Subject: New six-axis robot arm for our welding cells

Dear design office,

We sell small fenced cells to workshops that weld, deburr and load frames and brackets. We want our own floor-standing six-axis industrial robot arm for them, about 400 a year. The arm alone, without its cabinet, should cost no more than 6,000 euros to build.

It must carry 6 kg at a nominal reach of 1500 mm, measured from the first axis to the wrist centre. The tool's centre of gravity can lie up to 60 mm in front of the tool face and 50 mm off its centre. The arm serves fixtures on both sides, so the base must swing at least 150 degrees each way. We need 130 degrees a second or more on the first three axes and 200 on the wrist axes, with 0.05 mm repeatability, over two shifts.

The tool face follows ISO 9409-1-40-4-M6. Our floor plates have four M16 threads on 300 x 260 mm. The control cabinet is a separate job. It runs from single-phase 220 V, 3 kVA, and must part from the arm at one connector.

The cells are dusty, with spatter and wash-down, so the arm must meet IP65. Our installers lift it in one piece with a 150 kg hoist, and that is the limit for its mass.

Two lessons from the field. After a month without power the arm must still know its pose, without homing. And if the base axis ever runs away at full speed, the damage must be something a fitter can put right on site.

Please propose the layout, and how and where the parts are made.

Regards,
Product manager, welding cells

**Design reasoning**

**What 6 kg at 1500 mm does to each axis**

I split the reach into 180 mm from J1 to J2, 630 mm of lower arm, and a forearm 675 mm long set 140 mm above J3. The last two give √(675² + 140²) = 689 mm, so the stretched arm reaches 1499 mm.

The worst case at rest is the arm held out level. With estimated link masses, J2 sees 6 kg at 1.48 m, 2.6 kg of wrist at 1.33 m, 8 kg of forearm at 1.13 m, 15 kg of elbow at 0.65 m and 17 kg of lower arm at 0.3 m. That is 36 kg m, or 355 N m. The same sum about J3 gives 110 N m.

The tool face stands 105 mm from the wrist centre, so the load's lever there is √(165² + 50²) = 172 mm. That makes 10 N m, and about 11 with the wrist's own weight, on J4 or J5. J6 sees 59 N x 0.05 m = 2.9 N m.

**Motors and reducers**

J1 to J3 need stiffness and strong main bearings, so they get cycloidal reducers of 121 to 1. J4 to J6 need low mass, so they get strain-wave gears. All motors run at 3000 rpm.

J1 and J2 each have the same 1.5 kW motor and the same reducer. The motor gives 4.8 x 121 = 581 N m before losses, against the reducer's rated 412 and the 355 needed. J3 has 750 W: 290 N m from the motor, 167 rated, 110 needed. J4 has 200 W through a 20 to 32 belt and 50 to 1: 51 N m from the motor, 35 rated, 11 needed. J5 has 100 W and 80 to 1: 26 N m, 17 rated, 11 needed. J6 has 100 W and 50 to 1: 16 N m, 7 rated, 2.9 needed.

A spring or gas balancer at J2 would allow a smaller reducer. It would also add a wearing part and its brackets. As 355 N m lies inside the rating, I leave it out.

**Getting cables past a base that swings both ways**

A hollow J1 reducer would hide the harness. It would need a bore for six cables of 6 to 11 mm, and a motor set aside with another gear pair. The cost target rules against that. I put the J1 motor on the axis of a solid reducer and take the cables round outside, in one corrugated conduit 1.2 m long. A base that never makes a full turn allows this. The price is a loop that stands out nearly 0.7 m to the side; the buyer must say whether the fixture there leaves room.

Round J2 and J3 each trunk cable lies in a flat loop beside the arm, in slit conduit, clamped at both ends. The loops are 560 and 760 mm long, so the 11 mm trunks can lie at about 83 mm radius.

J4 is hollow. The wrist motors' leads pass through an acetal guard tube and lie coiled in the forearm, where six turns become five or seven as J4 turns.

**Where the wrist motors sit**

Motors in the elbow would keep the forearm light, but they need concentric shafts through J4, with bearings and gears of their own. I put both in the fork, 163.5 and 121.5 mm behind the wrist centre, each with a belt of 3 mm pitch. Two motors of 0.6 kg there cost J3 about 6 N m of its 167.

J5 uses a bare cup gear set, which tolerates no side load. Two 6810 bearings, 62 mm apart, carry the wrist body instead. J6 is driven by a belt, a shaft on the J5 axis and a pair of mitre gears. J5 therefore turns J6 as well, and the controller must cancel that.

**Iron below, aluminium above**

At 400 a year, tools for die casting are hard to pay back. Milling the lower arm from solid would start with a block of about 32 kg (812 x 206 x 71 mm). Sand casting suits both the volume and the price. It asks for draft, 3 mm of stock on machined seats, and openings for the core prints, which then serve as covered ports.

Pedestal and base plate are grey iron; the turret is ductile iron. They hardly load the drives. Lower arm, elbow, forearm tube and fork are A356 aluminium. A lower arm in iron would weigh some 15 kg more and put another 44 N m on J2, which would leave only 13 N m below its rating.

The lower arm is a hollow casting with 7 mm walls. Its six M14 screws at J2 pull about 80 kN each. A hardened 40 mm washer spreads this over 1,070 mm², so the casting bears about 75 MPa.

Wrist body and J6 housing are milled from 6061 plate, as together they must hold the two mitre shafts square to each other. Shafts, trunnion and J5 housing are turned from C45. Flat covers, brackets and the connector box are laser-cut sheet. Foundry and shops are still to be chosen.

**A runaway that should cost one small part**

Stretched and loaded, the arm has about 51 kg m² about J1. At 2.58 rad/s that is 170 J. Rigid stops would pass this shock into the reducer. Instead a soft S235 dog hangs from the turret and meets a hardened block on the base at about 167 degrees. The dog's post is 15 x 20 mm and is caught 35 mm below its root. It yields fully at 15² x 20 / 4 x 235 / 35 = 7.6 kN, and I estimate 13 kN as it hardens. It bends and is then changed; two M8 screws hold it.

**Keeping water out and the pose in**

Box, ports, elbow and fork have covers on 1 mm NBR gaskets, squeezed to 0.8. Lip seals and O-rings close the joints. Every motor has an absolute encoder, kept alive by a lithium cell in the connector box. The cell comes out with its own hatch, and the board has two cell sockets, so a new cell goes in before the old one leaves.

**Assembly and service**

The turret gets its J1 reducer, ring and base plate on the bench, then goes onto the pedestal's dowels. J2's drive, the J1 motor and the lower arm follow. Elbow and forearm are built apart and bolted on. The harness is wired on a bench and changed whole, because it lies in split clamps and ends in plugs and one earth terminal. The J4 belt is plucked through a window in the elbow. Two M10 threads in the turret take the lifting eyes.

**Check against the brief**

- Payload and tool position: met at rest, at full stretch, on every drive. Acceleration under load and the heating over two shifts are to be tested, and the reducers' life worked out.
- Reach: 1499 mm, met as a nominal size.
- Base swing: not shown. Joint and stops allow 165 degrees each way against 150, but the 1.2 m conduit's path round the base must be laid out at both ends, then tested.
- Speed: met. J1 to J3 reach 148 against 130, J4 and J5 222 and J6 360 against 200 degrees a second.
- Repeatability of 0.05 mm: to be tested.
- Tool face, floor bolts, single connector: met, with four M6 on 40 mm, four 18.5 mm holes on 300 x 260 mm and one size 16B connector.
- Supply: to be tested. The motors' ratings add up to 4.15 kW, so the cabinet must limit what they draw together.
- IP65: to be tested. Spatter can burn the polyamide conduits, so they need a heat-proof sleeve, which isn't in the model yet.
- Mass: met by estimate, 125 to 134 kg against 150.
- Pose after a month: to be tested with the 2.4 Ah cell.
- Runaway: not shown. At its peak of 1029 N m J1 pushes the dog with 1029 / 0.107 = 9.6 kN, past its 7.6 kN yield, and the rotor adds to the 170 J. The post must be thicker, or the drive cut before the stop; then a loaded arm is tested.
- Cost: not costed; quotes must be summed against the 6,000 euros before release. Sand castings, the solid J1 reducer, the shared J1 and J2 drive and the missing balancer serve it.

Weak spots still open: J2 has no forward stop, and the elbow meets the floor at 131 degrees, inside the joint's range of 135. It needs a stop, or a safety-rated limit in the controller, before that. Left to themselves, the trunk loops tighten to an estimated 73 to 80 mm radius at the worst pose, under the 83 mm intended. They must be longer, or the cable approved for 73 mm, and cable life needs a test. The near wrist bearing needs a shim chosen at assembly.

design.py (build123d, millimetres) builds the pieces and their assembly, and ends with product, the parts list, where each made piece names the folder of its shop programs. Its other words: bodies: what moves as one, the first standing still; joins: how the copies of a body hold; joints: a tree, each at 0 in the pose drawn; couples: gears, screws, belts and cables; cables: drawn only; order: each copy with the way it comes from, and how far; show: about six seconds of the product at work; stands: false if it is held, hung or bolted down; mounted: what a wall, door or bench holds; carries: the load of its use; yearly: how many are made in a year; spec: the ratings, loads, sizes and flows of such a product; drives: what moves each axis; tools: tool points with their payload. Part 1 of 5:

FILE: design.py
"""Six-axis industrial robot arm, 6 kg payload, 1500 mm reach."""

import math
from collections import namedtuple
from functools import cache

from build123d import *


# ---- Axes, and the pose as drawn, in which the encoders are set to zero
SHOULDER_OUT = 180  # J1 to J2
SHOULDER_HIGH = 497  # J2 above the floor
ARM_LENGTH = 630  # J2 to J3
ELBOW_OFFSET = 140  # J3 to the J4 axis
FOREARM_LENGTH = 675  # along J4 to the wrist centre
FLANGE_OUT = 105  # wrist centre to the tool face
LEAN = 20  # lower arm, back from upright
DIP = 24  # forearm, below level
WRIST_BEND = 45  # J5, downward
GAUGE = 4  # the key or pin that drops into each joint's pair of zero notches or holes

# ---- Shop standards
DRAFT = 1.1  # sand castings
STOCK = 3  # left on cast faces that are machined
BLEND = 3  # inside corners of castings
PRINT = 35  # length of core prints
LEAD_IN = 0.6  # chamfer of seats and pilots
PLAY, WIDE_PLAY = 0.04, 0.12  # comes off a pilot that slides into its seat; over 100 mm
TIGHT, BONDED = 0.01, 0.02  # a bearing's inner ring is pressed on a seat ground to m5; its outer ring slides in, with retaining compound
DOWEL_FLOAT = 2  # a dowel that only clocks a piece stands in a slot so much longer than wide, which points at the pilot or the other dowel
GASKET, SQUEEZED = 1, 0.8  # as cut, and under its cover
PITCH = {3: 0.5, 4: 0.7, 5: 0.8, 6: 1, 8: 1.25, 10: 1.5, 12: 1.75, 14: 2}
TAP_DRILL = {3: 2.5, 4: 3.3, 5: 4.2, 6: 5, 8: 6.8, 10: 8.5, 12: 10.2, 14: 12}
CLEAR = {3: 3.4, 4: 4.5, 5: 5.5, 6: 6.6, 8: 9, 10: 11, 12: 13.5, 14: 15.5}
CAP_HEAD = {3: 5.5, 4: 7, 5: 8.5, 6: 10, 8: 13, 10: 16, 12: 18, 14: 21}  # ISO 4762
CAP_KEY = {3: 2.5, 4: 3, 5: 4, 6: 5, 8: 6, 10: 8, 12: 10, 14: 12}
WASHER = {4: (4.3, 9, 0.8), 5: (5.3, 10, 1)}  # ISO 7089
LARGE_WASHER = (4.3, 12, 1)  # ISO 7093
THICK_WASHER = {10: (10.5, 28, 4), 14: (15, 40, 5)}  # DIN 6340, hardened: 38 and 80 kN bear on the castings at 75 MPa
BONDED_SEAL = {4: (4.5, 7, 1), 6: (6.7, 11, 1)}  # under screws that pass a seal
SERRATED = {3: (3.2, 6, 0.4), 4: (4.3, 8, 0.5), 5: (5.3, 10, 0.6)}  # DIN 6798, under screws that carry earth

# ---- Bought drives
Servo = namedtuple("Servo", "side length flange pilot pilot_h pcd screw shaft shaft_l key grams")
BIG_MOTOR = Servo(130, 148, 12, 110, 6, 145, 8, 22, 55, (6, 6, 32, 3.5), 7200)  # 130 frame, J1 and J2
J3_MOTOR = Servo(80, 150, 8, 70, 3, 90, 6, 19, 35, (6, 6, 20, 3.5), 3200)  # 80 frame
J4_MOTOR = Servo(60, 120, 7, 50, 3, 70, 4, 11, 30, None, 1300)  # 60 frame
WRIST_MOTOR = Servo(40, 109, 5, 30, 2.5, 46, 3, 8, 25, None, 600)  # 40 frame
FLAT, MOTOR_FLAT = 0.5, 21  # depth of the flat for a set screw, and its length on a motor's shaft
PLUG_AT, PLUG_OUT, PLUG_BEND, PLUG_D, PLUG_TAIL = 58, 158, 22, 20, 26  # angled power plug of the 130 frame
PLUG_BELL = [(27, 0), (27, 19), (22, 30), (13, 38), (13, 50)]
MOTOR_GROOVE = (8, 3, 44)  # two along each free flank of the 130 frame: width, depth, spacing
END_SCREW, END_THREAD, PINION_SUNK = 6, 18, 15  # the input gear is drawn onto the motor's shaft
Cycloid = namedtuple("Cycloid", "od flange pcd screw pilot pilot_h body body_l face hub hub_pcd hub_screw dowel wall sleeve seal pinion motor grams")
RV40 = Cycloid(190, 24, 175, 8, 145, 10, 160, 26, 55, 122, 84, 14, 10, 54, 35, 52, 20, BIG_MOTOR, 9000)  # size 40E, J1 and J2
RV20 = Cycloid(145, 20, 133, 6, 105, 8, 120, 20, 45, 92, 62, 10, 8, 27, 28, 40, 16, J3_MOTOR, 4500)  # size 20E
CASE_SCREWS, HUB_SCREWS = 16, 6
RV_RATIO = 121
RV_PILOT_DEPTH = 4  # the carrier enters its seat so far
SEAL_W, CORD, GROOVE = 7, 3, (4, 2.4)  # DIN 3760 lip seals; O-ring cord and groove
FACE_RING = {RV40: 48, RV20: 34}  # bore of the O-ring in the carrier's face
Wave = namedtuple("Wave", "od flange pcd screws screw body back face hub hub_pcd hub_screws hub_screw ratio")
J4_GEAR = Wave(115, 9, 102, 12, 4, 90, 27.5, 21, 76, 57, 12, 4, 50)  # hollow unit 25
J6_GEAR = Wave(64, 5, 56, 6, 3, 50, 3, 23, 36, 17, 6, 4, 50)  # unit 14
Cup = namedtuple("Cup", "od width pcd screws hole teeth deep boss boss_t bore boss_pcd boss_screws hub hub_out ratio")
J5_GEAR = Cup(60, 6.5, 54, 12, 3.5, 43.2, 21.4, 27.2, 3.6, 11, 19, 6, 18.8, 4.6, 80)  # cup component set 17; its wave generator stands with the hub inside the cup
J4_BORE, J4_SHAFT, J4_INPUT, J4_INPUT_PCD, J4_INPUT_END, J4_RECESS = 29, 35, 42, 35.5, 33.5, 40
J6_PILOT, GENERATOR_FACE, GENERATOR_SCREW = 38, 6.5, 4  # an end screw clamps the wave generator to its shaft's shoulder
OUTPUT_DOWEL = (3, 14, 4)  # in the J6 reducer's output: diameter, radius, depth in each part
Belt = namedtuple("Belt", "pitch land depth groove back")
HTD3, HTD5 = Belt(3, 0.38, 1.28, 1.9, 0.8), Belt(5, 0.57, 2.16, 3.1, 1)
BELT_W, PULLEY_L, PULLEY_RIM, PULLEY_HUB = 9, 13, 1.2, (20, 6)
SET_SCREW, SMALL_SET_SCREW = (4, 5), (3, 5)  # ISO 4026; two in each hub, a quarter turn apart and clear of the belt
J4_TEETH, J4_BELT_TEETH, J4_CENTRES = (20, 32), 45, 46.5
WRIST_TEETH, J5_BELT_TEETH, J6_BELT_TEETH = 40, 149, 121  # the J6 motor's tail stands between the J5 belt's runs
J5_CENTRES = (J5_BELT_TEETH - WRIST_TEETH) * HTD3.pitch / 2
J6_CENTRES = (J6_BELT_TEETH - WRIST_TEETH) * HTD3.pitch / 2
MITRE_TEETH, MITRE_MODULE, MITRE_FACE, MITRE_HUB, MITRE_BACK, MITRE_SCREW = 24, 1, 5, 18, 22, 18.5
SMALL_BEARING, WRIST_BEARING = (10, 22, 6), (50, 65, 7)  # 6900 and 6810
CROSS_SEAL, WRIST_SEAL, J5_SEAL = (10, 20, 4), (55, 63, 5), (60, 70, 4)  # one keeps the mitre gears' grease in, the others water out of fork and J5 gear

# ---- Pedestal
FOOT_FRONT, FOOT_REAR, FOOT_W, FOOT_TOP, FOOT_R = -152, 212, 320, 26.5, 25
FOOT_PAD, FOOT_RELIEF, FLOOR = 72, 3, 24
ANCHORS = [(x, y) for x in (-120, 180) for y in (-130, 130)]
FLOOR_PINS = [(-95, -142), (155, 142)]
COLUMN_FRONT, COLUMN_W, COLUMN_WALL, COLUMN_R, COLUMN_BLEND = -104, 212, 11, 20, 8
COLUMN_SIDE = [(116, 15), (116, 44), (-52, 195, 47), (94, 232), (94, 262)]  # the C cut from each side
WINDOW_W, WINDOW_LOW, WINDOW_HIGH = 56, 45, 235
HEAD_L, HEAD_W, HEAD_R, HEAD_UNDER, PEDESTAL_H = 276, 238, 14, 250, 273
WELL = 140  # opening in foot and head

# ---- Base plate, J1 ring, stop
PLATE_T, PLATE_RELIEF, PLATE_PAD, PLATE_BOSS, PLATE_BOSS_Z = 27, 10, 59, 120, 2
PLATE_SCREWS = [(x, y) for x in (-120, 120) for y in (-100, 100)]
PLATE_DOWELS = [(-120, 76), (120, -76)]
PLINTH_D, PLINTH_H, SPOT_FACE = 182, 6, (20, 2)
PLINTH_Z = PLATE_T + PLINTH_H
ZERO_GROOVE, DRAIN_ACCESS = (112, 3), 10  # the gauge stands in it and slides into the vane's notch; way to the drain plug
RING_D, RING_H, RING_WEB, RING_SPIGOT = 172, 24, 4, 3
RING_LIFT = 0.5  # the rim stands clear of the plinth, so that the carrier's screws squeeze solid metal
STOP_Y, STOP_FOOT, STOP_POST, STOP_ROOT, STOP_SCREWS = -106, (54, 16, 10), (20, 40), 3.5, 40
# The dog is the part that gives. It hangs through the turret's shelf, so that the block reaches only its tip, 35 below its foot:
# its soft post bends at 8 to 13 kN, takes the 170 J of an overrun at full speed and reach in 30 degrees, and is then changed
DOG_Y, DOG_FOOT, DOG_POST, DOG_ROOT, DOG_SCREWS, DOG_PAD_Z = 107, (82, 20, 16), (15, 71), 4.5, 52, 63
DOG_HEEL, DOG_DOWEL, DOG_WINDOW = 6, 39, (34, 24, 6)  # the foot is longer on the dowel's side; the post's room to bend
STOP_DOWEL = (8, 9)  # takes the blow off the screws of block and dog: diameter, depth in each
PAD_D, PAD_H, PAD_STUD = 15, 6, 6  # for a touch at teaching speed
VANE_X, VANE_W, VANE_LEG, VANE_DROP, VANE_T, VANE_SCREWS = -120, 34, 19, 33, 2, (12, 18)

# ---- Connector box
BOX_FRONT, BOX_L, BOX_W, BOX_H, SHEET = 88, 112, 125, 136, 2
BOX_EARS = [(x, y) for x in (62, 100) for y in (-71, 71)]
BOX_EAR = 8  # metal round an ear's hole
FRAME_T, FRAME_W, PANEL_T = 5, 12, 4
SOCKET_Z, SOCKET_CUT, SOCKET_SCREWS, SOCKET_FLANGE, SOCKET_BODY = 66, (35, 82), (32, 103), (43, 113, 4), (43, 93, 38)  # size 16B
SOCKET_INSERT, SOCKET_PINS = (34, 80, 20), (4, 12, 6)
SOCKET_LEVER = [(14, 26), (27, 24), (40, 36), (52, 32), (56, 19), (62, 22), (59, 38), (48, 61), (39, 60), (37, 47), (14, 40)]
Gland = namedtuple("Gland", "d thread af high")
GLAND, GLAND_AT = Gland(40, 12, 50, 40), (58, 38)  # holds the conduit, and seals and grips each cable in it
BOARD, BOARD_HOLES, BOARD_AT, STANDOFF_H = (64, 40, 1.6), (56, 32), (16, 102), 12
BOARD_OUTLETS = (20, 10)  # from the board's middle, and between the three
HATCH_AT, HATCH, HATCH_OPENING, HATCH_SCREWS = (56, 99), (96, 62, 6), (72, 40, 6), (84, 50)  # in the far wall; the cell comes out with it, and the board's cell sockets lie behind it
CELL_AT, CELL_D, CELL_L, EARTH_AT, PANEL_EARTH_AT = (0, 9), 14.5, 50, (-40, 76), (-36, 76)

# ---- Turret: z = 0 is the seat of the J1 reducer
TURRET_Z = PEDESTAL_H + PLINTH_Z + RING_WEB + RV40.face
J2_Z = SHOULDER_HIGH - TURRET_Z
J2_MOTOR_Y = 5
J2_SEAT_Y = J2_MOTOR_Y + RV40.wall
BELL_SKIRT, BELL_TOP_D = 13, 170
J2_RING_D, J2_RING_Y, J2_PAD = 195, 18, 134
GREASE_ROOM, GREASE_ROOM_H = 128, 34
DECK = [(-40, -85), (-188, -4), (-186, 24), (-40, 24)]  # the floor under the shoulder
DECK_LOW, DECK_HIGH, RIM_T = 1, 16, 12
# The neck is solid, as wide as the J2 ring and as high as the bell; a round saddle joins the two, and a gusset braces it on the motor's side
NECK, NECK_TOP, SADDLE_R, NECK_FILLET = [(-246, 66), (-186, 2), (-186, -4), (-40, -4)], 52, 16, 5
GUSSET, GUSSET_Y = [(-60, 8), (-60, 46), (-92, 46, 12), (-132, 8)], -34
BRACKET_PAD, BRACKET_Y, BRACKET_Z, BRACKET_HOLES = (72, 30), -96, 27, (54, 15)
SHELF, SHELF_FROM, SHELF_T = [(-78, 0), (89, 0), (89, 242, 12), (-28, 242, 12), (-28, 156, 8), (-78, 156, 12)], 96, 16  # harness shelf; the J2 loop hangs past its step
SHELF_CLIP, RING_CLIP = (68, 126), 87  # the clamps of J1's and J2's cables, one on the other; behind the J2 axis on its ring
Upright = namedtuple("Upright", "x y wide high")  # a wall of the conduit's bracket: its middle and outer face
GLAND_WALL, ANCHOR_WALL, BRACKET_T = Upright(56, 238, 60, 90), Upright(-2, 150, 44, 60), 4
CONDUIT_Z, CONDUIT_SCREWS, J2_ANCHOR = 60, [(20, 206), (70, 190)], (-4, 35, 25)  # the clamp of the J2 loop: x, height, slope
BUFFER_AT, BUFFER = (-53, 132), (40, 45, 8, 15)  # the lower arm's flank meets it: diameter, height, stud and its length
# Two DIN 580 M10 eye bolts, 230 kg each, lift the robot; J2 stands 40 degrees forward and J3 fully down, so that it hangs under the first
EYE, EYE_SEAT, SHELF_EYE = (10, 19.5), (26, 2), (-8, 228)  # their threads, on top of the J2 ring and in the shelf
NIPPLE_Z, J2_NOTCH = 20, (93, 10)  # a zero notch: radius of its end, depth

# ---- Lower arm: x along it from J2, z as the product's y
SHOULDER_R, ELBOW_R, FLANK_R = 103, 79, 3000
ARM_PARTING, ARM_WALL, ARM_EDGES = 120, 7, (11, 12)
ARM_INNER = [(-110, 93), (0, 93), (95, 92.5), (180, 83), (260, 79), (350, 83), (450, 88), (560, 88), (720, 88)]
ARM_OUTER = [(-110, 146), (0, 146), (190, 145), (450, 139), (630, 135), (720, 134)]
VISE_PAD = (30, 6)  # flats on the hubs' rims for the mill's vises
ARM_ROOM = (100, 555)
Hub = namedtuple("Hub", "x seat web pocket cover top")
SHOULDER_HUB = Hub(0, J2_SEAT_Y + RV40.face, 15, 146, 170, 149)
J3_SEAT_Y = 60
ELBOW_HUB = Hub(ARM_LENGTH, J3_SEAT_Y + RV20.face, 13, 98, 122, 138)
COVER_T, CLINCH_NUT = 3, {4: (7.9, 2, 5.4, 0.9), 5: (8.7, 2, 6.4, 0.9)}
HEAD_ROOM, ARM_NOTCH = 4, (7, 11)  # milled room over the reducers' screw heads; the zero notches' reach in from the rim, and their depth
ARM_BOSS = (124, 62, 22, 85)  # on the inner face: place, diameter, top
EARTH_BOSS_D, EARTH_BOSS_AT = 18, (40, -30)  # beside the first port
PORTS, PORT_WINDOW, PORT_COVER, PORT_SCREWS = [(190, 150), (450, 144)], (40, 72), (64, 96), (52, 80)  # for the core's prints
PORT_BOSS = (14, 15)  # in the hollow, behind each thread of the ports and the earth screw's: diameter, and depth under the port's face
PORT_CLIP = (0, 20, 100)  # on each port's cover a loop ends in a clamp: its place and heading; the second cover is turned half round

# ---- Elbow: x back along J4, y up, z toward the motor side
ELBOW_ROWS = [(-132, -60, 60, 60, 57), (-92, -69, 66, 59, 15), (88, -73, 72, 59, 12)]  # x, bottom, top, half width, corner
ELBOW_WALL, ELBOW_REAR, ELBOW_LIP = 6, 83, 13
ELBOW_MOUTH, PULLEY_ROOM = (94, 130, 14), (42, 27)
COLLAR_D, COLLAR_FRONT, COLLAR_L, COLLAR_BORE = 128, 142, 30, 118
J4_SEAT, BULKHEAD = 122, 96
LUG = [(-114, -52), (-78, -162), (79, -150), (82, -52)]
LUG_R, LUG_NEAR, LUG_FAR = 81, 38, 55
BARREL_D, BARREL_END, BARREL_BORE, BARREL_MOUTH = 150, 108, 136, 122
BARREL_WEB = (88, 22, 22)  # fills the wedge between barrel and box
CAP_D, CAP_H, CAP_WALL, CAP_PCD, CAP_EAR, CAP_SCALLOP = 148, 39, 5, 134, 9.5, 12
TOP_PADS, TOP_PAD, TOP_PAD_Y, TOP_PAD_HOLES = (-88, 37), (17, 58), 80, 40
INLET_AT, INLET, INLET_SCREWS, INLET_CUT = (0, 18), (56, 96, 24), (44, 84), (34, 70, 9)  # harness plug on the far wall
BELT_WINDOW_AT, BELT_WINDOW, BELT_WINDOW_WALL = (-79, -8), (50, 26, 12), 13  # the J4 belt is guided on, seen and plucked through it
BELT_COVER, BELT_COVER_SCREWS = (68, 42, 5), (56, 30)
J3_STOP_AT, J3_STOP_BOSS, J3_SLEEVE, SLEEVE_FOOT, J3_STOP_SCREW = (-88, -59), (30, 33), (32, 50), 5, 12  # one flank of the lower arm meets it at each end of J3
ANCHOR_AT, ANCHOR_PAD_Z, ANCHOR_BRACKET = (-128, -24), 66, (22, 44, 82, 48)  # it carries the J3 loop's clamp out past the lower arm: foot, width, height, flange
ANCHOR_SCREWS, J3_ANCHOR = (15, 24), (-25, -10, 100)  # the clamp's place on the flange, and its heading
J3_NOTCH, J3_NOTCH_ANGLE, J4_NOTCH = (70.5, 12), 340, (60.5, 8)  # zero notches: radius of the end, depth
REAR_COVER, REAR_SCREWS = (118, 145, 12, 7), (102, 127)
REAR_DOME, REAR_LOBE, REAR_WALL = (6, 100, 32), (-34, 86, 56, 20), 4.5  # centre, diameter, height; centre, width, length, height
POST_SQUARE, POST_L, POST_AF = 72, 30, 10  # posts and plate are aluminium: they take the J4 motor's heat to the casting
J4_PLATE_T, J4_PLATE_W, J4_PLATE_HOLE, J4_PLATE_GAP, SLOT_TRAVEL = 6, 90, 25, 12, 3
J4_PULLEY_L, J4_PULLEY_SEAT, J4_PULLEY_RIM = 15, 3, (54, 2)  # its rim is in front and the motor pulley's behind, so both slide into the belt
GUARD_D, GUARD_BORE, GUARD_HEAD, GUARD_PCD, GUARD_END = 27, 23, (46, 3), 39, 70

# ---- Forearm
OUTPUT_T, TUBE_PILOT, TUBE_SPIGOT, OUTPUT_RECESS = 17, 76, 3, 6
TUBE_D, TUBE_BORE, TUBE_MOUTH, TUBE_FLANGE_T, TUBE_NECK = 89, 78, 66, 10, 91
TUBE_REAR_PCD, TUBE_REAR_SCREWS, TUBE_FRONT_D, TUBE_FRONT_PCD, TUBE_FRONT_SCREWS = 108, 16, 112, 101, 12
TUBE_RING, BUNG_T, BUNG_SQUEEZED, BUNG_SLIT = (69, 3.5), 5, 4, 0.5  # what seals the tube's rear and front end
TUBE_START = J4_SEAT + J4_GEAR.face + OUTPUT_T

# ---- Fork: x back from the wrist centre, y up, z toward the J6 belt
FORK_L, FORK_R, FORK_HALF, FORK_SIDE, FORK_FLANGE = 225, 55, 47.5, 54, 16
FORK_TAPER, FORK_NARROW = 165, 4.5  # from here back each edge draws in so far
FORK_GAP, FORK_GAP_END, FORK_GAP_R = 31, 92, 14
TUBE_L = FOREARM_LENGTH - FORK_L - TUBE_START
FORK_LAND, POCKET_END, POCKET_FLOOR, POCKET_R = 8.5, 192, 42, 8
BAY, BAY_HALF, BAY_ROOM, FORK_BORE = (99, 189), 27, (39, 30), 62
PLUG_WINDOW = (38, 36)  # the bay opens wider beside each motor's tail, for a finger on its plugs
BEARING_Z, BEARING_FLOAT = 36.5, 0.5  # the near bearing stands clear of its shoulder, and its cap sets it against the far one
BEARING_SHIM = 0.5  # under that cap; chosen on a dry fit, 0.05 to 0.1 thicker than the gap, which preloads both bearings
BEARING_CAP, BEARING_CAP_PCD = (58, 80, 4.5), 72  # bore, diameter, thickness
COVER_END, COVER_SKIRT, COVER_H, COVER_RAMP, COVER_TOE, COVER_WALL = 205, 15, 23, 168, 6, 4
COVER_BULGE, COVER_SPINE = 43, 33
COVER_SCREW_R, COVER_SCREW_SIDE, COVER_SCREW_END = 47, (88, 39.5), (198.5, 35)
COVER_SCREWS = [(-COVER_SCREW_R, 0), *[(x, side * y) for x, y in ((0, COVER_SCREW_R), COVER_SCREW_SIDE, COVER_SCREW_END) for side in (1, -1)]]
FORK_BOSS, COVER_BOSS = 5.5, 7.5  # radius round each of these screws; the cover keeps 4.4 of wall round its counterbores
WRIST_PLATE, WRIST_PLATE_SCREWS = (40, 73, 4), (22, 64)
PULLEY_Z = 52

# ---- J5 gear: sizes from the wrist centre toward the J5 belt. A steel housing reaches from the fork's cheek into the wrist body:
# it carries the far bearing outside and the cup inside, so that the cup takes no side load
J5_SEAT, J5_PILOT, J5_FLANGE, J5_FLANGE_PCD, J5_BORE, J5_STEP = 38, 64, (80, 7), 72, 45, (54, 0.5)
J5_CONE = (58.5, 30)  # leads the seal's lip, which faces outward, onto the housing: small diameter, angle
CUP_PAD, CUP_RELIEF, SHIM_T, CLAMP_RING = 18.5, (58, 1), 0.2, (27, 3, 6.5)  # the ring: diameter, thickness, length of its spigot
J5_CAP_T, J5_CAP_LIP, J5_CAP_RELIEF, J5_CAP_NOSE = 3, 1.4, (46, 1), 26
J5_CARTRIDGE_Z, J5_BEARING_B, J5_SHAFT_TIP = 87.5, 33, 16  # where the sizes of its shaft and two bearings start
J5_PULLEY_L, J5_PULLEY_RIM, J5_PULLEY_BORE, J5_PULLEY_CROWN = 10, (40, 2), 28, (34, 6)  # a bell, so that the belt runs over the outer bearing

# ---- Wrist body: the tool is toward -x
WRIST_R, WRIST_HALF, WRIST_NECK, WRIST_FOOT, WRIST_FOOT_T, WRIST_FOOT_HALF = 50, 29.5, 30, 58, 8, 43
WRIST_TAIL, WRIST_TAIL_HALF, WRIST_BLEND, WRIST_FOOT_SCREWS = 62, 34, 4.5, (42, 74)
GEAR_ROOM, GEAR_ROOM_FLOOR, TAIL_ROOM, TAIL_SCREWS = 36, 15, 28, (44, 54)
CROSS_BORES_END = 12  # the bores from foot and tail stop short of the J5 output screws
CARTRIDGE_NOSE, CARTRIDGE_D, BEARING_A, CIRCLIP, CIRCLIP_GROOVE = 23, 32, 25.5, 1, (23, 1.1)  # DIN 472
CROSS_BEARING_B, J6_BEARING_B, SHAFT_END, SHAFT_COLLAR, SHAFT_TIP, SHOULDER_BORE = 39.5, 54, 8, 13, 10, 18
TRUNNION_HEAD, TRUNNION_PCD, TRUNNION_NOSE = 45, 43, 30
J6_SHOULDER, J6_NOTCH, TOOL_NOTCH = 63, 35, (23.5, 7)  # seat of the wave generator; zero notches
J6_PLATE_T = 10
J6_SEAT = WRIST_FOOT + J6_PLATE_T
TOOL_D, TOOL_SPIGOT, TOOL_RECESS, TOOL_PCD, TOOL_SEAT = 54, (50, 6), (25, 6), 40, 1.5  # ISO 9409-1-40-4-M6
TOOL_BACK = J6_SEAT + J6_GEAR.face - TOOL_SEAT
TOOL_T = FLANGE_OUT - TOOL_BACK

# ---- Harness
POWER_D, ENCODER_D, TRUNK_D, LEAD_D, THIN_LEAD_D, CONDUIT_D = 10, 6, 11, 5, 4, 42
LANES = {  # diameter, and place in the conduit at the turret: toward the rear, and up
    "J1 power": (POWER_D, 6, -6), "J1 encoder": (ENCODER_D, 0, -13), "J2 power": (POWER_D, 6, 6), "J2 encoder": (ENCODER_D, 0, 13), "power trunk": (TRUNK_D, -6, 6), "signal trunk": (TRUNK_D, -6, -6)}
WRIST_LEADS = [  # joint, power (0) or encoder (1), and (y, z) in the grommet and in the bung
    ("J5", 0, (-4, -4), (-22, -9)), ("J5", 1, (-4, 4), (-22, 10)), ("J6", 0, (4, 4), (22, 9)), ("J6", 1, (4, -4), (22, -10))]
LEAD_SIZES, LEAD_GRIP, GROMMET_LIP = (LEAD_D, THIN_LEAD_D), 0.3, (31, 2)
COIL_R, COIL_TURNS, COIL_ENDS = 24, 6, (82, 36)  # the wrist's leads in the forearm tube
CLIP_W, CLIP_T, CLIP_LINER, CLIP_REACH = 12, 0.8, 1.5, 6.5
TWIN_CLIP, TWIN_PITCH = (20, 36, 20), 19  # a clamp with a bore for each of two cables
TRUNK_CLIP, TRUNK_BORES, TRUNK_CLIP_PITCH = (24, 38, 45), (14, 32), 26  # holds the trunks one over the other, so that both loops have one length; two screws keep it from turning
TRUNK_CLIP_SCREWS = [(0, side * TRUNK_CLIP_PITCH / 2) for side in (-1, 1)]
SLEEVE_D, SLEEVE_GRIP = 15.8, 8  # slit corrugated conduit NW12 round each loop, and how far the clamps hold its ends

UP = (Align.CENTER, Align.CENTER, Align.MIN)


# ================================================================ Features


class Holes(namedtuple("Holes", "name kind face spots d depth through", defaults=[False])):
    """Equal holes that start in a face. kind: tapped, drilled, reamed, milled (a counterbore), slot (for a dowel, along the face's x) or seat (a bore that fits, with its lead-in)."""

    def places(self, lift=0):
        return [self.face.location * Pos(x, y, lift) for x, y in self.spots]

    @property
    def drill_depth(self):
        return self.depth if self.through else self.depth + {"tapped": 3 * PITCH.get(self.d, 1), "reamed": 1.5}.get(self.kind, 0)

    @property
    def drill_d(self):
        return TAP_DRILL[self.d] if self.kind == "tapped" else round(self.d - 0.2, 1) if self.kind == "reamed" else self.d


def face(z, up=1, x=0, y=0):
    """A level face that looks up or down."""
    return Plane((x, y, z), x_dir=(1, 0, 0), z_dir=(0, 0, up))


def wall(at, out, across=(0, 0, 1)):
    """An upright face through a point."""
    return Plane(at, x_dir=across, z_dir=out)


def circle_of(pcd, count, start=0):
    return [(pcd / 2 * math.cos(a), pcd / 2 * math.sin(a)) for a in (math.radians(start + 360 * k / count) for k in range(count))]


def corners(a, b, x=0, y=0):
    return [(x + i * a / 2, y + j * b / 2) for i, j in ((-1, -1), (1, -1), (1, 1), (-1, 1))]


def outline(points, plane=Plane.XY):
    """A sketch through (x, y) points; a third value rounds that corner."""
    with BuildSketch() as flat:
        Polygon(*[p[:2] for p in points], align=None)
        for x, y, radius in (p for p in points if len(p) > 2):
            fillet(flat.vertices().sort_by_distance((x, y, 0))[0], radius)
    shape = flat.sketch.face()
    return plane * (shape if shape.normal_at().Z > 0 else -shape)


def broken(points):
    """A half section (r, z); a third value chamfers that corner."""
    out = []
    for before, p, after in zip(points[-1:] + points, points, points[1:] + points[:1]):
        for q in (before, after) if len(p) > 2 else (p,):
            share = p[2] / math.dist(p[:2], q[:2]) if len(p) > 2 else 0
            out.append((p[0] + (q[0] - p[0]) * share, p[1] + (q[1] - p[1]) * share))
    return out


def turned(points):
    with BuildPart() as body:
        revolve(outline(broken(points), Plane.XZ), axis=Axis.Z)
    return body.part


def tube(bore, od, low, high):
    return turned([(bore / 2, low), (od / 2, low), (od / 2, high), (bore / 2, high)])


def drawn(shape, ahead, behind=0, draft=DRAFT):
    """A flat shape drawn to both sides of its plane, which is the mould's parting."""
    parting = Plane(shape.face().center(), z_dir=shape.face().normal_at())
    flat = (Face.make_rect(2000, 2000) & parting.to_local_coords(shape.face())).face()
    with BuildPart() as body:
        if behind:
            extrude(flat, amount=behind, taper=draft)
            mirror(about=Plane.XY, mode=Mode.REPLACE)
        if ahead:
            extrude(flat, amount=ahead, taper=draft)
    return parting * body.part


def dowel_slot(d):
    with BuildSketch() as slot:
        SlotOverall(d + DOWEL_FLOAT, d)
    return slot.sketch


def slotted(hole):
    """A dowel's hole as a slot that points at the pilot in the middle of its face."""
    at = hole.places()[0].position
    return hole._replace(kind="slot", face=Plane(at, x_dir=at - hole.face.origin, z_dir=hole.face.z_dir), spots=[(0, 0)])


def hole_tool(holes):
    r, core, deep = holes.d / 2, holes.drill_d / 2, holes.drill_depth
    if holes.kind == "slot":
        with BuildPart() as slot:
            extrude(dowel_slot(holes.d), amount=-deep)
        return slot.part
    if holes.kind == "seat":
        return turned([(0, STOCK + 1), (r + LEAD_IN, STOCK + 1), (r + LEAD_IN, 0), (r, -LEAD_IN), (r, -deep), (0, -deep)])
    if holes.through or holes.kind == "milled":
        return tube(0, holes.d, -deep, STOCK + 1 if holes.kind == "milled" else 1)
    step = [(r, -holes.depth), (core, -holes.depth)] if core < r else []
    return turned([(0, 1), (r, 1), *step, (core, -deep), (0, -deep - 0.6 * core)])


def cut(*features):
    """Cuts holes into the part that is being built."""
    for holes in features:
        tool = hole_tool(holes)
        with Locations(*holes.places()):
            add(tool, mode=Mode.SUBTRACT)


def skim(plane, shape, depth=20):
    """Machines a face: takes away what stands above the plane, inside the shape."""
    extrude(plane * shape, amount=depth, dir=plane.z_dir, mode=Mode.SUBTRACT)


def cut_flat(d, low, high):
    with Locations((d / 2 - FLAT, 0, low)):
        Box(2, d, high - low, align=(Align.MIN, Align.CENTER, Align.MIN), mode=Mode.SUBTRACT)


def disc(d, x=0, y=0):
    return Face(Wire.make_circle(d / 2)).moved(Pos(x, y))


def oblong(a, b, radius=0, x=0, y=0):
    return outline([(*p, radius) if radius else p for p in corners(a, b, x, y)])


def polar(radius, degrees):
    return circle_of(2 * radius, 1, degrees)[0]


class Notch(namedtuple("Notch", "face angle inner outer depth")):
    """A zero notch for the gauge: it runs out from a radius, through the rim."""

    def line(self):
        return [self.face.from_local_coords(polar(r, self.angle)) for r in (self.outer + GAUGE, self.inner + GAUGE / 2)]


def cut_notch(*notches):
    for notch in notches:
        with BuildSketch(notch.face.offset(-notch.depth), mode=Mode.PRIVATE) as slot:
            SlotCenterPoint(polar(notch.outer + GAUGE, notch.angle), polar(notch.inner + GAUGE / 2, notch.angle), GAUGE)
        extrude(slot.sketch, amount=notch.depth + STOCK, dir=notch.face.z_dir, mode=Mode.SUBTRACT)


def by_name(*features):
    return {holes.name: holes for holes in features}


def case_spots(gear):
    return circle_of(gear.pcd, CASE_SCREWS, 180 / CASE_SCREWS)


def reducer_seat(joint, gear, seat):
    """Pilot and threads for a cycloidal reducer's case, and behind them the face, pilot, seal seat and threads for its motor."""
    motor, back = gear.motor, Plane(seat.origin - seat.z_dir * gear.wall, x_dir=seat.x_dir, z_dir=-seat.z_dir)
    return (
        Holes(f"{joint} reducer pilot", "seat", seat, [(0, 0)], gear.pilot, gear.pilot_h + 1),
        Holes(f"{joint} case screws", "tapped", seat, case_spots(gear), gear.screw, 2 * gear.screw + 2),
        Holes(f"{joint} motor pilot", "seat", back, [(0, 0)], motor.pilot, motor.pilot_h + 1),
        Holes(f"{joint} seal seat", "seat", back.offset(-motor.pilot_h - 1), [(0, 0)], gear.seal, SEAL_W + 0.5),
        Holes(f"{joint} sleeve bore", "milled", back.offset(-motor.pilot_h - SEAL_W - 1.5), [(0, 0)], gear.sleeve + 3, 8, True),
        Holes(f"{joint} motor screws", "tapped", back, circle_of(motor.pcd, 4, 45), motor.screw, 2 * motor.screw),
    )


def carrier_spots(gear):
    return circle_of(gear.hub_pcd, HUB_SCREWS), circle_of(gear.hub_pcd, 2, 90)[:1]


# ================================================================ Base

PEDESTAL_HOLES = by_name(
    Holes("anchor holes", "drilled", face(0, -1), [(x, -y) for x, y in ANCHORS], 18.5, FOOT_TOP, True),
    Holes("floor pin holes", "reamed", face(0, -1), [(x, -y) for x, y in FLOOR_PINS], 12, FOOT_TOP, True),
    Holes("box screws", "tapped", face(FOOT_RELIEF, -1), [(BOX_FRONT + x, y) for x, y in BOX_EARS], 5, FLOOR - FOOT_RELIEF, True),
    Holes("plate screws", "tapped", face(PEDESTAL_H), PLATE_SCREWS, 10, PEDESTAL_H - HEAD_UNDER, True),
    Holes("plate dowels", "reamed", face(PEDESTAL_H), PLATE_DOWELS, 8, 10),
)


@cache
def pedestal_outside():
    low, under = -2 * STOCK, FOOT_RELIEF + 0.5
    sole = [(FOOT_FRONT, low), (FOOT_FRONT + FOOT_PAD, low), (FOOT_FRONT + FOOT_PAD + 4, under), (FOOT_REAR - FOOT_PAD - 4, under), (FOOT_REAR - FOOT_PAD, low), (FOOT_REAR, low)]
    head = oblong(HEAD_L + 4, PEDESTAL_H + 2 * STOCK - HEAD_UNDER, y=(PEDESTAL_H + 2 * STOCK + HEAD_UNDER) / 2)
    with BuildPart() as foot:
        add(drawn(outline([*sole, (FOOT_REAR, FOOT_TOP), (FOOT_FRONT, FOOT_TOP)], Plane.XZ), FOOT_W / 2, FOOT_W / 2))
        fillet(foot.edges().filter_by(Axis.Z).filter_by(lambda e: abs(e.center().Y) > 1), FOOT_R)
    with BuildPart() as top:
        add(drawn(Plane.XZ * head, HEAD_W / 2, HEAD_W / 2))
        fillet(top.edges().filter_by(Axis.Z).filter_by(lambda e: abs(e.center().Y) > 1), HEAD_R)
    with BuildPart() as body:
        add(drawn(outline([(COLUMN_FRONT, COLUMN_SIDE[0][1]), *COLUMN_SIDE, (COLUMN_FRONT, COLUMN_SIDE[-1][1])], Plane.XZ), COLUMN_W / 2, COLUMN_W / 2))
        fillet(body.edges().filter_by(Axis.Z).filter_by(lambda e: abs(e.center().Y) > 1 and e.center().X < -90), COLUMN_R)
        add([foot.part, top.part])
        beside = lambda e: abs(e.center().Y) < COLUMN_W / 2 + 1 and COLUMN_FRONT - 1 < e.center().X < COLUMN_SIDE[0][0] + 1
        level = lambda e, z: abs(e.center().Z - z) < 3 and e.bounding_box().size.Z < 3 and e.bounding_box().size.Y > 1 or abs(e.center().Z - z) < 3 and abs(e.center().Y) > 1
        fillet([e for e in body.edges() if beside(e) and level(e, FOOT_TOP)], COLUMN_BLEND)
    return body.part


@cache
def pedestal_core():
    front, half, roof = COLUMN_FRONT + COLUMN_WALL + 2, COLUMN_W / 2 - COLUMN_WALL, HEAD_UNDER + 4
    with BuildPart() as core:
        add(drawn(outline([(front, 15), (FOOT_REAR + 4, 15), (FOOT_REAR + 4, 50), (HEAD_L / 2 + 8, roof), (front, roof)], Plane.XZ), half, half))
        fillet(core.edges().filter_by(Axis.Z).filter_by(lambda e: abs(e.center().Y) > 1 and e.center().X < 0), COLUMN_R - COLUMN_WALL)
        split(bisect_by=Plane.XY.offset(FLOOR))
        add(tube(0, WELL, -PRINT, PEDESTAL_H + PRINT))
        with BuildSketch(Plane.YZ.offset(COLUMN_FRONT - PRINT)):
            with Locations((0, (WINDOW_LOW + WINDOW_HIGH) / 2)):
                SlotOverall(WINDOW_HIGH - WINDOW_LOW, WINDOW_W, rotation=90)
        extrude(amount=2 * PRINT)
    return core.part


def make_pedestal():
    with BuildPart() as pedestal:
        add(pedestal_outside())
        add(pedestal_core(), mode=Mode.SUBTRACT)
        skim(face(0, -1), oblong(500, 400))
        skim(face(FOOT_RELIEF, -1), oblong(500, FOOT_W - 2 * FOOT_PAD))
        skim(face(PEDESTAL_H), oblong(500, 400))
        cut(*PEDESTAL_HOLES.values())
    return pedestal.part


RING_SEAT = face(PLINTH_Z - RING_SPIGOT)
J1_GROOVE = Notch(face(PLATE_T), 180, ZERO_GROOVE[0], HEAD_L / 2, ZERO_GROOVE[1])
PLATE_HOLES = by_name(
    Holes("ring pilot", "seat", face(PLINTH_Z), [(0, 0)], RV40.hub, RING_SPIGOT),
    Holes("carrier screws", "drilled", RING_SEAT, carrier_spots(RV40)[0], CLEAR[14], PLINTH_Z - RING_SPIGOT - PLATE_BOSS_Z, True),
    Holes("carrier dowel", "reamed", RING_SEAT, carrier_spots(RV40)[1], RV40.dowel, 12.5),
    Holes("drain access", "drilled", RING_SEAT, [(0, 0)], DRAIN_ACCESS, PLINTH_Z - RING_SPIGOT - PLATE_BOSS_Z, True),
    Holes("spot faces", "milled", face(PLATE_T), PLATE_SCREWS, *SPOT_FACE),
    Holes("corner screws", "drilled", face(PLATE_T - SPOT_FACE[1]), PLATE_SCREWS, CLEAR[10], PLATE_T - SPOT_FACE[1], True),
    Holes("corner dowel", "reamed", face(0, -1, *PLATE_DOWELS[0]), [(0, 0)], 8, 11),
    Holes("corner dowel slot", "slot", Plane(PLATE_DOWELS[1], x_dir=Vector(PLATE_DOWELS[0]) - Vector(PLATE_DOWELS[1]), z_dir=(0, 0, -1)), [(0, 0)], 8, 11),
    Holes("stop screws", "tapped", face(PLINTH_Z), [(-STOP_SCREWS / 2, STOP_Y), (STOP_SCREWS / 2, STOP_Y)], 8, PLINTH_Z - PLATE_RELIEF, True),
    Holes("stop dowel", "reamed", face(PLINTH_Z), [(0, STOP_Y)], STOP_DOWEL[0], 12),
)


@cache
def base_plate_casting():
    low = -STOCK
    with BuildSketch(face(PLATE_T)) as plinth:
        Circle(PLINTH_D / 2)
        add(oblong(STOP_FOOT[0] + 6, 3 * STOP_FOOT[1] + 6, 5, y=STOP_Y + STOP_FOOT[1]))
        fillet(plinth.vertices().filter_by(lambda v: -PLINTH_D / 2 < v.Y < -PLINTH_D / 3), 8)
    with BuildPart() as plate:
        add(drawn(face(PLATE_T, -1) * oblong(HEAD_L + 1, HEAD_W + 1, HEAD_R), PLATE_T - low))
        for a, b in ((HEAD_L - 2 * PLATE_PAD, 2 * HEAD_W), (2 * HEAD_L, HEAD_W - 2 * PLATE_PAD)):
            add(drawn(face(low) * oblong(a, b), PLATE_RELIEF - low, draft=3), mode=Mode.SUBTRACT)
        add(drawn(face(PLATE_RELIEF, -1) * disc(PLATE_BOSS), PLATE_RELIEF - PLATE_BOSS_Z + STOCK, draft=5))
        add(drawn(plinth.sketch, PLINTH_H + STOCK, draft=5))
        fillet(plate.faces().filter_by(Plane.XY).filter_by_position(Axis.Z, PLATE_T - 0.1, PLATE_T + 0.1)[0].inner_wires()[0].edges(), BLEND - 1)
        fillet(plate.edges().filter_by(GeomType.CIRCLE).filter_by_position(Axis.Z, PLATE_RELIEF - 0.1, PLATE_RELIEF + 0.1), BLEND)
    return plate.part


def make_base_plate():
    with BuildPart() as plate:
        add(base_plate_casting())
        skim(face(PLINTH_Z), oblong(400, 400))
        skim(face(0, -1), oblong(400, 400))
        skim(face(PLATE_BOSS_Z, -1), disc(PLATE_BOSS + 10))
        cut_notch(J1_GROOVE)
        cut(*PLATE_HOLES.values())
    return plate.part


RING_SPIGOT_R, RING_ROOM_R, RING_STEP = (RV40.hub - WIDE_PLAY) / 2, RV40.body / 2 + 1.5, RING_WEB + RV_PILOT_DEPTH
RING_SECTION = [(0, RING_WEB), (RV40.hub / 2, RING_WEB), (RV40.hub / 2, RING_STEP, LEAD_IN), (RING_ROOM_R, RING_STEP), (RING_ROOM_R, RING_H, 1),
                (RING_D / 2, RING_H, 1), (RING_D / 2, RING_LIFT, 1), (RING_SPIGOT_R, RING_LIFT), (RING_SPIGOT_R, -RING_SPIGOT, LEAD_IN), (0, -RING_SPIGOT)]
RING_HOLES = by_name(
    Holes("carrier screws", "drilled", face(RING_WEB), carrier_spots(RV40)[0], CLEAR[14], RING_WEB + RING_SPIGOT, True),
    Holes("carrier dowel", "drilled", face(RING_WEB), carrier_spots(RV40)[1], CLEAR[RV40.dowel], RING_WEB + RING_SPIGOT, True),  # it passes freely, and fits in the base plate
    Holes("grease drain", "tapped", face(RING_WEB), [(0, 0)], 6, RING_WEB + RING_SPIGOT, True),
)


def make_j1_ring():
    with BuildPart() as ring:
        add(turned(RING_SECTION))
        cut(*RING_HOLES.values())
    return ring.part


def tee(foot, post, root, heel=0):
    """A post on a foot, seen along y; heel: how far the foot's middle is off the post's."""
    side = lambda way: [(heel + way * foot[0] / 2, 0), (heel + way * foot[0] / 2, foot[2]), (way * post[0] / 2, foot[2], root), (way * post[0] / 2, post[1])]
    return outline([*side(1), *side(-1)[::-1]], Plane.XZ)


STOP_HOLES = by_name(
    Holes("screws", "drilled", face(0, -1), [(-STOP_SCREWS / 2, 0), (STOP_SCREWS / 2, 0)], CLEAR[8], STOP_FOOT[2], True),
    Holes("dowel", "reamed", face(0, -1), [(0, 0)], *STOP_DOWEL),
)


def make_stop_block():
    with BuildPart() as block:
        extrude(tee(STOP_FOOT, STOP_POST, STOP_ROOT), amount=STOP_FOOT[1] / 2, both=True)
        cut(*STOP_HOLES.values())
    return block.part


DOG_HOLES = by_name(
    Holes("screws", "drilled", face(0, -1), [(-DOG_SCREWS / 2, 0), (DOG_SCREWS / 2, 0)], CLEAR[8], DOG_FOOT[2], True),
    Holes("dowel", "reamed", face(0, -1), [(DOG_DOWEL, 0)], STOP_DOWEL[0], DOG_FOOT[2], True),
    Holes("pad studs", "tapped", wall((DOG_POST[0] / 2, 0, DOG_PAD_Z), (1, 0, 0)), [(0, 0)], 4, DOG_POST[0], True),
)


def make_stop_dog():
    with BuildPart() as dog:
        extrude(tee(DOG_FOOT, DOG_POST, DOG_ROOT, DOG_HEEL), amount=DOG_FOOT[1] / 2, both=True)
        cut(*DOG_HOLES.values())
    return dog.part


VANE_HOLES = by_name(Holes("screws", "drilled", face(-VANE_T, -1), [(VANE_SCREWS[0], side * VANE_SCREWS[1] / 2) for side in (-1, 1)], CLEAR[4], VANE_T, True))
VANE_TIP, VANE_STRAIGHT, VANE_NOTCH = 12, 14, 6


def make_zero_vane():
    t = VANE_T
    with BuildPart() as vane:
        extrude(outline([(VANE_LEG, 0), (0, 0, 2 * t), (0, -VANE_DROP), (t, -VANE_DROP), (t, -t, t), (VANE_LEG, -t)], Plane.XZ), amount=VANE_W / 2, both=True)
        for side in (-1, 1):  # the pointed tip
            corner = [(side * VANE_W / 2, -VANE_STRAIGHT), (side * VANE_W / 2, -VANE_DROP), (side * VANE_TIP / 2, -VANE_DROP)]
            extrude(outline(corner, Plane.YZ), amount=2 * t, both=True, mode=Mode.SUBTRACT)
        extrude(Plane.YZ * oblong(GAUGE, 2 * VANE_NOTCH, y=-VANE_DROP), amount=2 * t, both=True, mode=Mode.SUBTRACT)
        cut(*VANE_HOLES.values())
    return vane.part


# ---- Connector box: x from its front face, z from its underside

BOX_FRONT_WALL = wall((SHEET, 0, 0), (1, 0, 0), (0, 1, 0))
BOX_FAR_WALL = wall((0, BOX_W / 2, 0), (0, 1, 0), (-1, 0, 0))
STANDOFF_HOLE, CLINCH = {3: 4.2, 5: 7.1}, 0.06  # for self-clinching standoffs; their sunk head is left out and their clinch drawn as an overlap
TRAY_HOLES = by_name(
    Holes("ears", "drilled", face(SHEET), BOX_EARS, CLEAR[5], SHEET, True),
    Holes("board standoffs", "drilled", BOX_FRONT_WALL, corners(*BOARD_HOLES, *BOARD_AT), STANDOFF_HOLE[3], SHEET, True),
    Holes("earth standoff", "drilled", BOX_FRONT_WALL, [EARTH_AT], STANDOFF_HOLE[5], SHEET, True),
)
HATCH_FACE = wall((HATCH_AT[0], BOX_W / 2, HATCH_AT[1]), (0, 1, 0), (-1, 0, 0))
HOOD_HOLES = by_name(
    Holes("gland", "drilled", BOX_FAR_WALL, [(-GLAND_AT[0], GLAND_AT[1])], GLAND.d + 0.3, SHEET, True),
    Holes("hatch nuts", "drilled", HATCH_FACE, corners(*HATCH_SCREWS), CLINCH_NUT[4][2], SHEET, True),
)
HATCH_HOLES = by_name(
    Holes("screws", "drilled", face(COVER_T), corners(*HATCH_SCREWS), CLEAR[4], COVER_T, True),
    Holes("cell standoff", "drilled", face(COVER_T), [CELL_AT], STANDOFF_HOLE[5], COVER_T, True),
)
BOX_END = [(-BOX_W / 2, 0), (BOX_W / 2, 0), (BOX_W / 2, BOX_H, 2 * SHEET), (-BOX_W / 2, BOX_H, 2 * SHEET)]
EAR_FROM, EAR_Y = BOX_EARS[0][0] - BOX_EAR, BOX_EARS[1][1] + BOX_EAR
TRAY_SIDE = [(EAR_FROM, BOX_W / 2), (EAR_FROM, EAR_Y, 4), (BOX_L, EAR_Y, 4)]
HOOD_NOTCH = 3
PANEL_SCREWS = [(side * (BOX_W - FRAME_W) / 2, z) for side in (-1, 1) for z in (FRAME_W / 2 + 1, BOX_H / 2, BOX_H - FRAME_W / 2 - 1)]
FRAME_HOLES = by_name(Holes("panel screws", "tapped", face(FRAME_T), PANEL_SCREWS, 4, FRAME_T, True))
PANEL_HOLES = by_name(
    Holes("screws", "drilled", face(PANEL_T), PANEL_SCREWS, CLEAR[4], PANEL_T, True),
    Holes("connector screws", "tapped", face(PANEL_T), corners(*SOCKET_SCREWS, y=SOCKET_Z), 4, PANEL_T, True),
    Holes("earth standoff", "drilled", face(PANEL_T), [PANEL_EARTH_AT], STANDOFF_HOLE[5], PANEL_T, True),
)


def make_box_tray():
    t = SHEET
    with BuildPart() as tray:
        extrude(outline([(BOX_L, 0), (0, 0, 2 * t), (0, BOX_H), (t, BOX_H), (t, t, t), (BOX_L, t)], Plane.XZ), amount=BOX_W / 2, both=True)
        fillet(tray.edges().filter_by(Axis.X).group_by(Axis.Z)[-1], 2 * t)
        extrude(outline([*TRAY_SIDE, *[(p[0], -p[1], *p[2:]) for p in TRAY_SIDE[::-1]]]), amount=t)
        cut(*TRAY_HOLES.values())
    return tray.part

def make_box_hood():
    t, half = SHEET, BOX_W / 2
    section = [(-half, t), (t - half, t), (t - half, BOX_H - t, t), (half - t, BOX_H - t, t), (half - t, t), (half, t), (half, BOX_H, 2 * t), (-half, BOX_H, 2 * t)]
    with BuildPart() as hood:
        extrude(outline(section, Plane.YZ.offset(t)), amount=BOX_L - t)
        chamfer(hood.edges().filter_by(Axis.Y).group_by(Axis.Z)[0].group_by(Axis.X)[0], HOOD_NOTCH)
        extrude(HATCH_FACE * oblong(*HATCH_OPENING), amount=-t, mode=Mode.SUBTRACT)
        cut(*HOOD_HOLES.values())
    return hood.part


def make_battery_hatch():
    with BuildPart() as hatch:
        extrude(oblong(*HATCH), amount=COVER_T)
        cut(*HATCH_HOLES.values())
    return hatch.part


def make_hatch_gasket():
    return flat_gasket(oblong(*HATCH), oblong(*HATCH_OPENING), corners(*HATCH_SCREWS), 4)


def box_rim(thickness):
    with BuildPart() as rim:
        extrude(outline(BOX_END), amount=thickness)
        extrude(oblong(BOX_W - 2 * FRAME_W, BOX_H - 2 * FRAME_W, 6, y=BOX_H / 2), amount=thickness, mode=Mode.SUBTRACT)
    return rim.part


def make_box_frame():
    with BuildPart() as frame:
        add(box_rim(FRAME_T))
        cut(*FRAME_HOLES.values())
    return frame.part


def make_box_gasket():
    with BuildPart() as gasket:
        add(box_rim(GASKET))
        cut(Holes("screws", "drilled", face(GASKET), PANEL_SCREWS, CLEAR[4], GASKET, True))
    return gasket.part


def make_box_panel():
    with BuildPart() as panel:
        extrude(outline(BOX_END), amount=PANEL_T)
        extrude(oblong(*SOCKET_CUT, 2, y=SOCKET_Z), amount=PANEL_T, mode=Mode.SUBTRACT)
        cut(*PANEL_HOLES.values())
    return panel.part


def make_battery_board():
    with BuildPart() as board:
        Box(*BOARD, align=UP)
        with Locations(*corners(*BOARD_HOLES)):
            Hole(1.6)
    return board.part


# ================================================================ Turret

J1_SEAT = face(0, -1)
J2_SEAT = wall((-SHOULDER_OUT, J2_SEAT_Y, J2_Z), (0, 1, 0))
J2_RING_TOP = face(J2_Z + J2_RING_D / 2, 1, -SHOULDER_OUT, (J2_RING_Y + J2_SEAT_Y) / 2)
TURRET_NOTCH = Notch(J2_SEAT, 270, J2_NOTCH[0], J2_RING_D / 2, J2_NOTCH[1])
TURRET_HOLES = by_name(
    *reducer_seat("J1", RV40, J1_SEAT),
    *reducer_seat("J2", RV40, J2_SEAT),
    Holes("dog screws", "tapped", face(SHELF_T), [(x, DOG_Y) for x, _ in DOG_HOLES["screws"].spots], 8, SHELF_T, True),
    Holes("dog dowel", "reamed", J1_SEAT, [(DOG_DOWEL, -DOG_Y)], STOP_DOWEL[0], SHELF_T, True),
    Holes("vane screws", "tapped", J1_SEAT, [(VANE_X + x, y) for x, y in VANE_HOLES["screws"].spots], 4, 8),
    Holes("clip screws", "tapped", face(SHELF_T), [SHELF_CLIP], 5, SHELF_T, True),
    Holes("ring clip screw", "tapped", wall((RING_CLIP - SHOULDER_OUT, J2_RING_Y, J2_Z), (0, -1, 0)), [(0, 0)], 5, 12),
    Holes("conduit screws", "tapped", face(SHELF_T), CONDUIT_SCREWS, 6, SHELF_T, True),
    Holes("buffer stud", "tapped", face(SHELF_T), [BUFFER_AT], BUFFER[2], SHELF_T, True),
    Holes("shelf eye", "tapped", face(SHELF_T), [SHELF_EYE], EYE[0], SHELF_T, True),
    Holes("eye seat", "milled", J2_RING_TOP, [(0, 0)], *EYE_SEAT),
    Holes("ring eye", "tapped", J2_RING_TOP.offset(-EYE_SEAT[1]), [(0, 0)], *EYE),
    Holes("bracket holes", "tapped", wall((0, BRACKET_Y, BRACKET_Z), (0, -1, 0), (1, 0, 0)), corners(*BRACKET_HOLES), 5, 7),
    Holes("J1 grease vent", "tapped", wall((0, BRACKET_Y, BRACKET_Z), (0, -1, 0)), [(0, 0)], 6, 9),
    Holes("J1 grease inlet", "tapped", wall((RV40.od / 2 - 1, 0, NIPPLE_Z), (1, 0, 0)), [(0, 0)], 6, 9),
    Holes("J2 grease inlet", "tapped", wall((-SHOULDER_OUT - J2_RING_D / 2, J2_SEAT_Y - NIPPLE_Z, J2_Z), (-1, 0, 0)), [(0, 0)], 6, 9),
)
GREASE_WAYS = [TURRET_HOLES[name]._replace(name=name + " way", kind="drilled", d=TAP_DRILL[6], depth=36, through=True) for name in TURRET_HOLES if "grease" in name]
VANE_BOSS = (VANE_LEG + 8, VANE_W + 6)


def across_y(y):
    return Plane.XZ.offset(-y)


@cache
def turret_outside():
    top, j2 = RV40.wall + 2 * STOCK, (-SHOULDER_OUT, J2_Z)
    with BuildPart() as bell:
        add(turned([(0, -2 * STOCK), (RV40.od / 2, -2 * STOCK), (RV40.od / 2, BELL_SKIRT), (BELL_TOP_D / 2, RV40.wall - 1), (BELL_TOP_D / 2 - 9, top), (0, top)]))
        add(drawn(Plane.XZ * oblong(300, top + 2 * STOCK - 1, y=(top - 2 * STOCK - 1) / 2), 120, 120), mode=Mode.INTERSECT)
    with BuildPart() as deck:
        extrude(outline(DECK), amount=DECK_HIGH + 1)
        add(drawn(Plane.XZ * oblong(500, 2 * DECK_HIGH), 120, 120), mode=Mode.INTERSECT)
    with BuildSketch() as shoulder:  # the J2 ring on its neck
        add([disc(J2_RING_D, *j2), outline([*NECK, (NECK[-1][0], NECK_TOP), (-SHOULDER_OUT, NECK_TOP)])])
        fillet(shoulder.vertices().sort_by_distance((-SHOULDER_OUT + J2_RING_D / 3, NECK_TOP, 0))[0], SADDLE_R)
    with BuildPart() as rim:  # along the neck's front edge
        (tip_x, tip_z), (toe_x, toe_z) = NECK[:2]
        add(drawn(outline([(tip_x + 1, tip_z), (toe_x + 1, toe_z), (toe_x + 1.4 * RIM_T, toe_z), (tip_x + RIM_T, tip_z + 0.4 * RIM_T)], Plane.XZ), 0, J2_RING_Y + 4))
        extrude(outline([(-2, DECK_HIGH - 4), (J2_RING_Y + 2, tip_z), (J2_RING_Y + 2, 150), (-2, 150)], Plane.YZ), amount=-300, mode=Mode.SUBTRACT)
    with BuildPart() as shelf:
        lean = math.tan(math.radians(DRAFT))
        extrude(outline([(x - math.copysign(lean, x) * (y - SHELF_FROM), y, *r) for x, y, *r in SHELF]), amount=2 * SHELF_T, both=True)
        add(drawn(Plane.XZ * oblong(400, SHELF_T + 4 * STOCK, y=SHELF_T / 2), 0, 300), mode=Mode.INTERSECT)
    with BuildPart() as body:
        add(deck.part)
        add(drawn(outline(GUSSET, Plane.XZ), -GUSSET_Y, J2_RING_Y + NECK_FILLET))
        fillet(body.edges(Select.NEW).filter_by(lambda e: e.center().X < GUSSET[-2][0] and e.bounding_box().size.X < 3), 2 * NECK_FILLET)
        add(drawn(across_y(J2_RING_Y) * shoulder.sketch, 0, J2_SEAT_Y + STOCK - J2_RING_Y))
        add(bell.part)
        for y in (J2_SEAT_Y + STOCK, J2_RING_Y):  # where bell, gusset and deck run into the neck
            flank = body.edges().filter_by_position(Axis.Y, y - 0.1, y + 0.1)
            fillet(flank.filter_by_position(Axis.Z, BELL_SKIRT + 2, GUSSET[1][1]).filter_by_position(Axis.X, -SHOULDER_OUT, 0), NECK_FILLET)
        add(rim.part)
        add(drawn(Plane.XZ * oblong(700, 300, y=DECK_LOW + 150), 120, 120), mode=Mode.INTERSECT)
        add([bell.part, shelf.part])
        add(drawn(across_y(J2_RING_Y) * oblong(J2_PAD, J2_PAD, 10, *j2), J2_RING_Y - J2_MOTOR_Y + STOCK, draft=3))
        add(drawn(across_y(-GREASE_ROOM / 2) * oblong(BRACKET_PAD[0] + 2, BRACKET_PAD[1] + 2, 5, y=BRACKET_Z), -GREASE_ROOM / 2 - BRACKET_Y, draft=2))
        add(drawn(Plane.XZ * oblong(VANE_BOSS[0] + 10, 12, x=VANE_X + VANE_LEG / 2 + 5, y=2.5), VANE_BOSS[1] / 2, VANE_BOSS[1] / 2))
    return body.part


@cache
def bell_core():
    """The room for a reducer's back, its grease and the motor's pilot, with a print at each end; z out of the reducer's seat."""
    pilot, room, neck, recess = RV40.pilot / 2 - STOCK, GREASE_ROOM / 2, RV40.sleeve / 2 - 1.5, BIG_MOTOR.pilot / 2 - STOCK
    step, back = STOCK - RV40.pilot_h - 1, BIG_MOTOR.pilot_h + 1 - STOCK - RV40.wall
    return turned([(0, PRINT), (pilot, PRINT), (pilot, step), (room, step), (room, -GREASE_ROOM_H, 5), (neck, -GREASE_ROOM_H), (neck, back), (recess, back), (recess, -RV40.wall - PRINT), (0, -RV40.wall - PRINT)])


def make_turret():
    with BuildPart() as turret:
        add(turret_outside())
        add([J1_SEAT * bell_core(), J2_SEAT * bell_core()], mode=Mode.SUBTRACT)
        skim(J1_SEAT, oblong(500, 500))
        skim(face(RV40.wall), disc(BELL_TOP_D - 2), 10)
        skim(face(SHELF_T), oblong(300, 200, y=SHELF_FROM + 100), 10)
        skim(face(-1), oblong(*DOG_WINDOW, y=DOG_Y), SHELF_T + 2 * STOCK + 2)
        skim(J2_SEAT, disc(J2_RING_D + 2), 10)
        skim(TURRET_HOLES["J2 motor pilot"].face, oblong(J2_PAD + 2, J2_PAD + 2), 10)
        cut(*TURRET_HOLES.values(), *GREASE_WAYS)
        cut_notch(TURRET_NOTCH)
    return turret.part


ANCHOR_CLAMP = wall((J2_ANCHOR[0], ANCHOR_WALL.y + BRACKET_T, J2_ANCHOR[1]), (0, 1, 0), (1, 0, 0)).location * Rot(0, 0, -J2_ANCHOR[2])
CONDUIT_HOLES = by_name(
    Holes("screws", "drilled", face(BRACKET_T), CONDUIT_SCREWS, CLEAR[6], BRACKET_T, True),
    Holes("gland", "drilled", wall((GLAND_WALL.x, GLAND_WALL.y, CONDUIT_Z), (0, 1, 0), (1, 0, 0)), [(0, 0)], GLAND.d + 0.3, BRACKET_T, True),
    Holes("clamp screws", "tapped", Plane(ANCHOR_CLAMP * face(-BRACKET_T, -1).location), TRUNK_CLIP_SCREWS, 5, BRACKET_T, True),
)


def conduit_plan(near, far):
    """The bracket's floor between its two walls, which reach to these y."""
    (a, b), (c, d) = ((upright.x - upright.wide / 2, upright.x + upright.wide / 2) for upright in (ANCHOR_WALL, GLAND_WALL))
    start, end = ANCHOR_WALL.y + 3 * BRACKET_T, GLAND_WALL.y - 3 * BRACKET_T
    return [(a, near), (b, near), (b, start, 2), (d, start + 14, 6), (d, far), (c, far), (c, end, 2), (a, end - 36, 6)]


def make_conduit_bracket():
    """A channel: one wall takes the conduit's gland, the other the clamp in which the J2 loop starts."""
    t, near, far = BRACKET_T, ANCHOR_WALL, GLAND_WALL
    section = [(near.y, near.high), (near.y, 0, 2 * t), (far.y, 0, 2 * t), (far.y, far.high), (far.y - t, far.high), (far.y - t, t, t), (near.y + t, t, t), (near.y + t, near.high)]
    with BuildPart() as bracket:
        extrude(outline(section, Plane.YZ), amount=2 * far.x, both=True)
        extrude(outline(conduit_plan(near.y, far.y)), amount=far.high, mode=Mode.INTERSECT)
        fillet(bracket.edges().filter_by(Axis.Y).filter_by_position(Axis.Z, near.high - 1, far.high + 1), 2 * t)
        cut(*CONDUIT_HOLES.values())
    return bracket.part
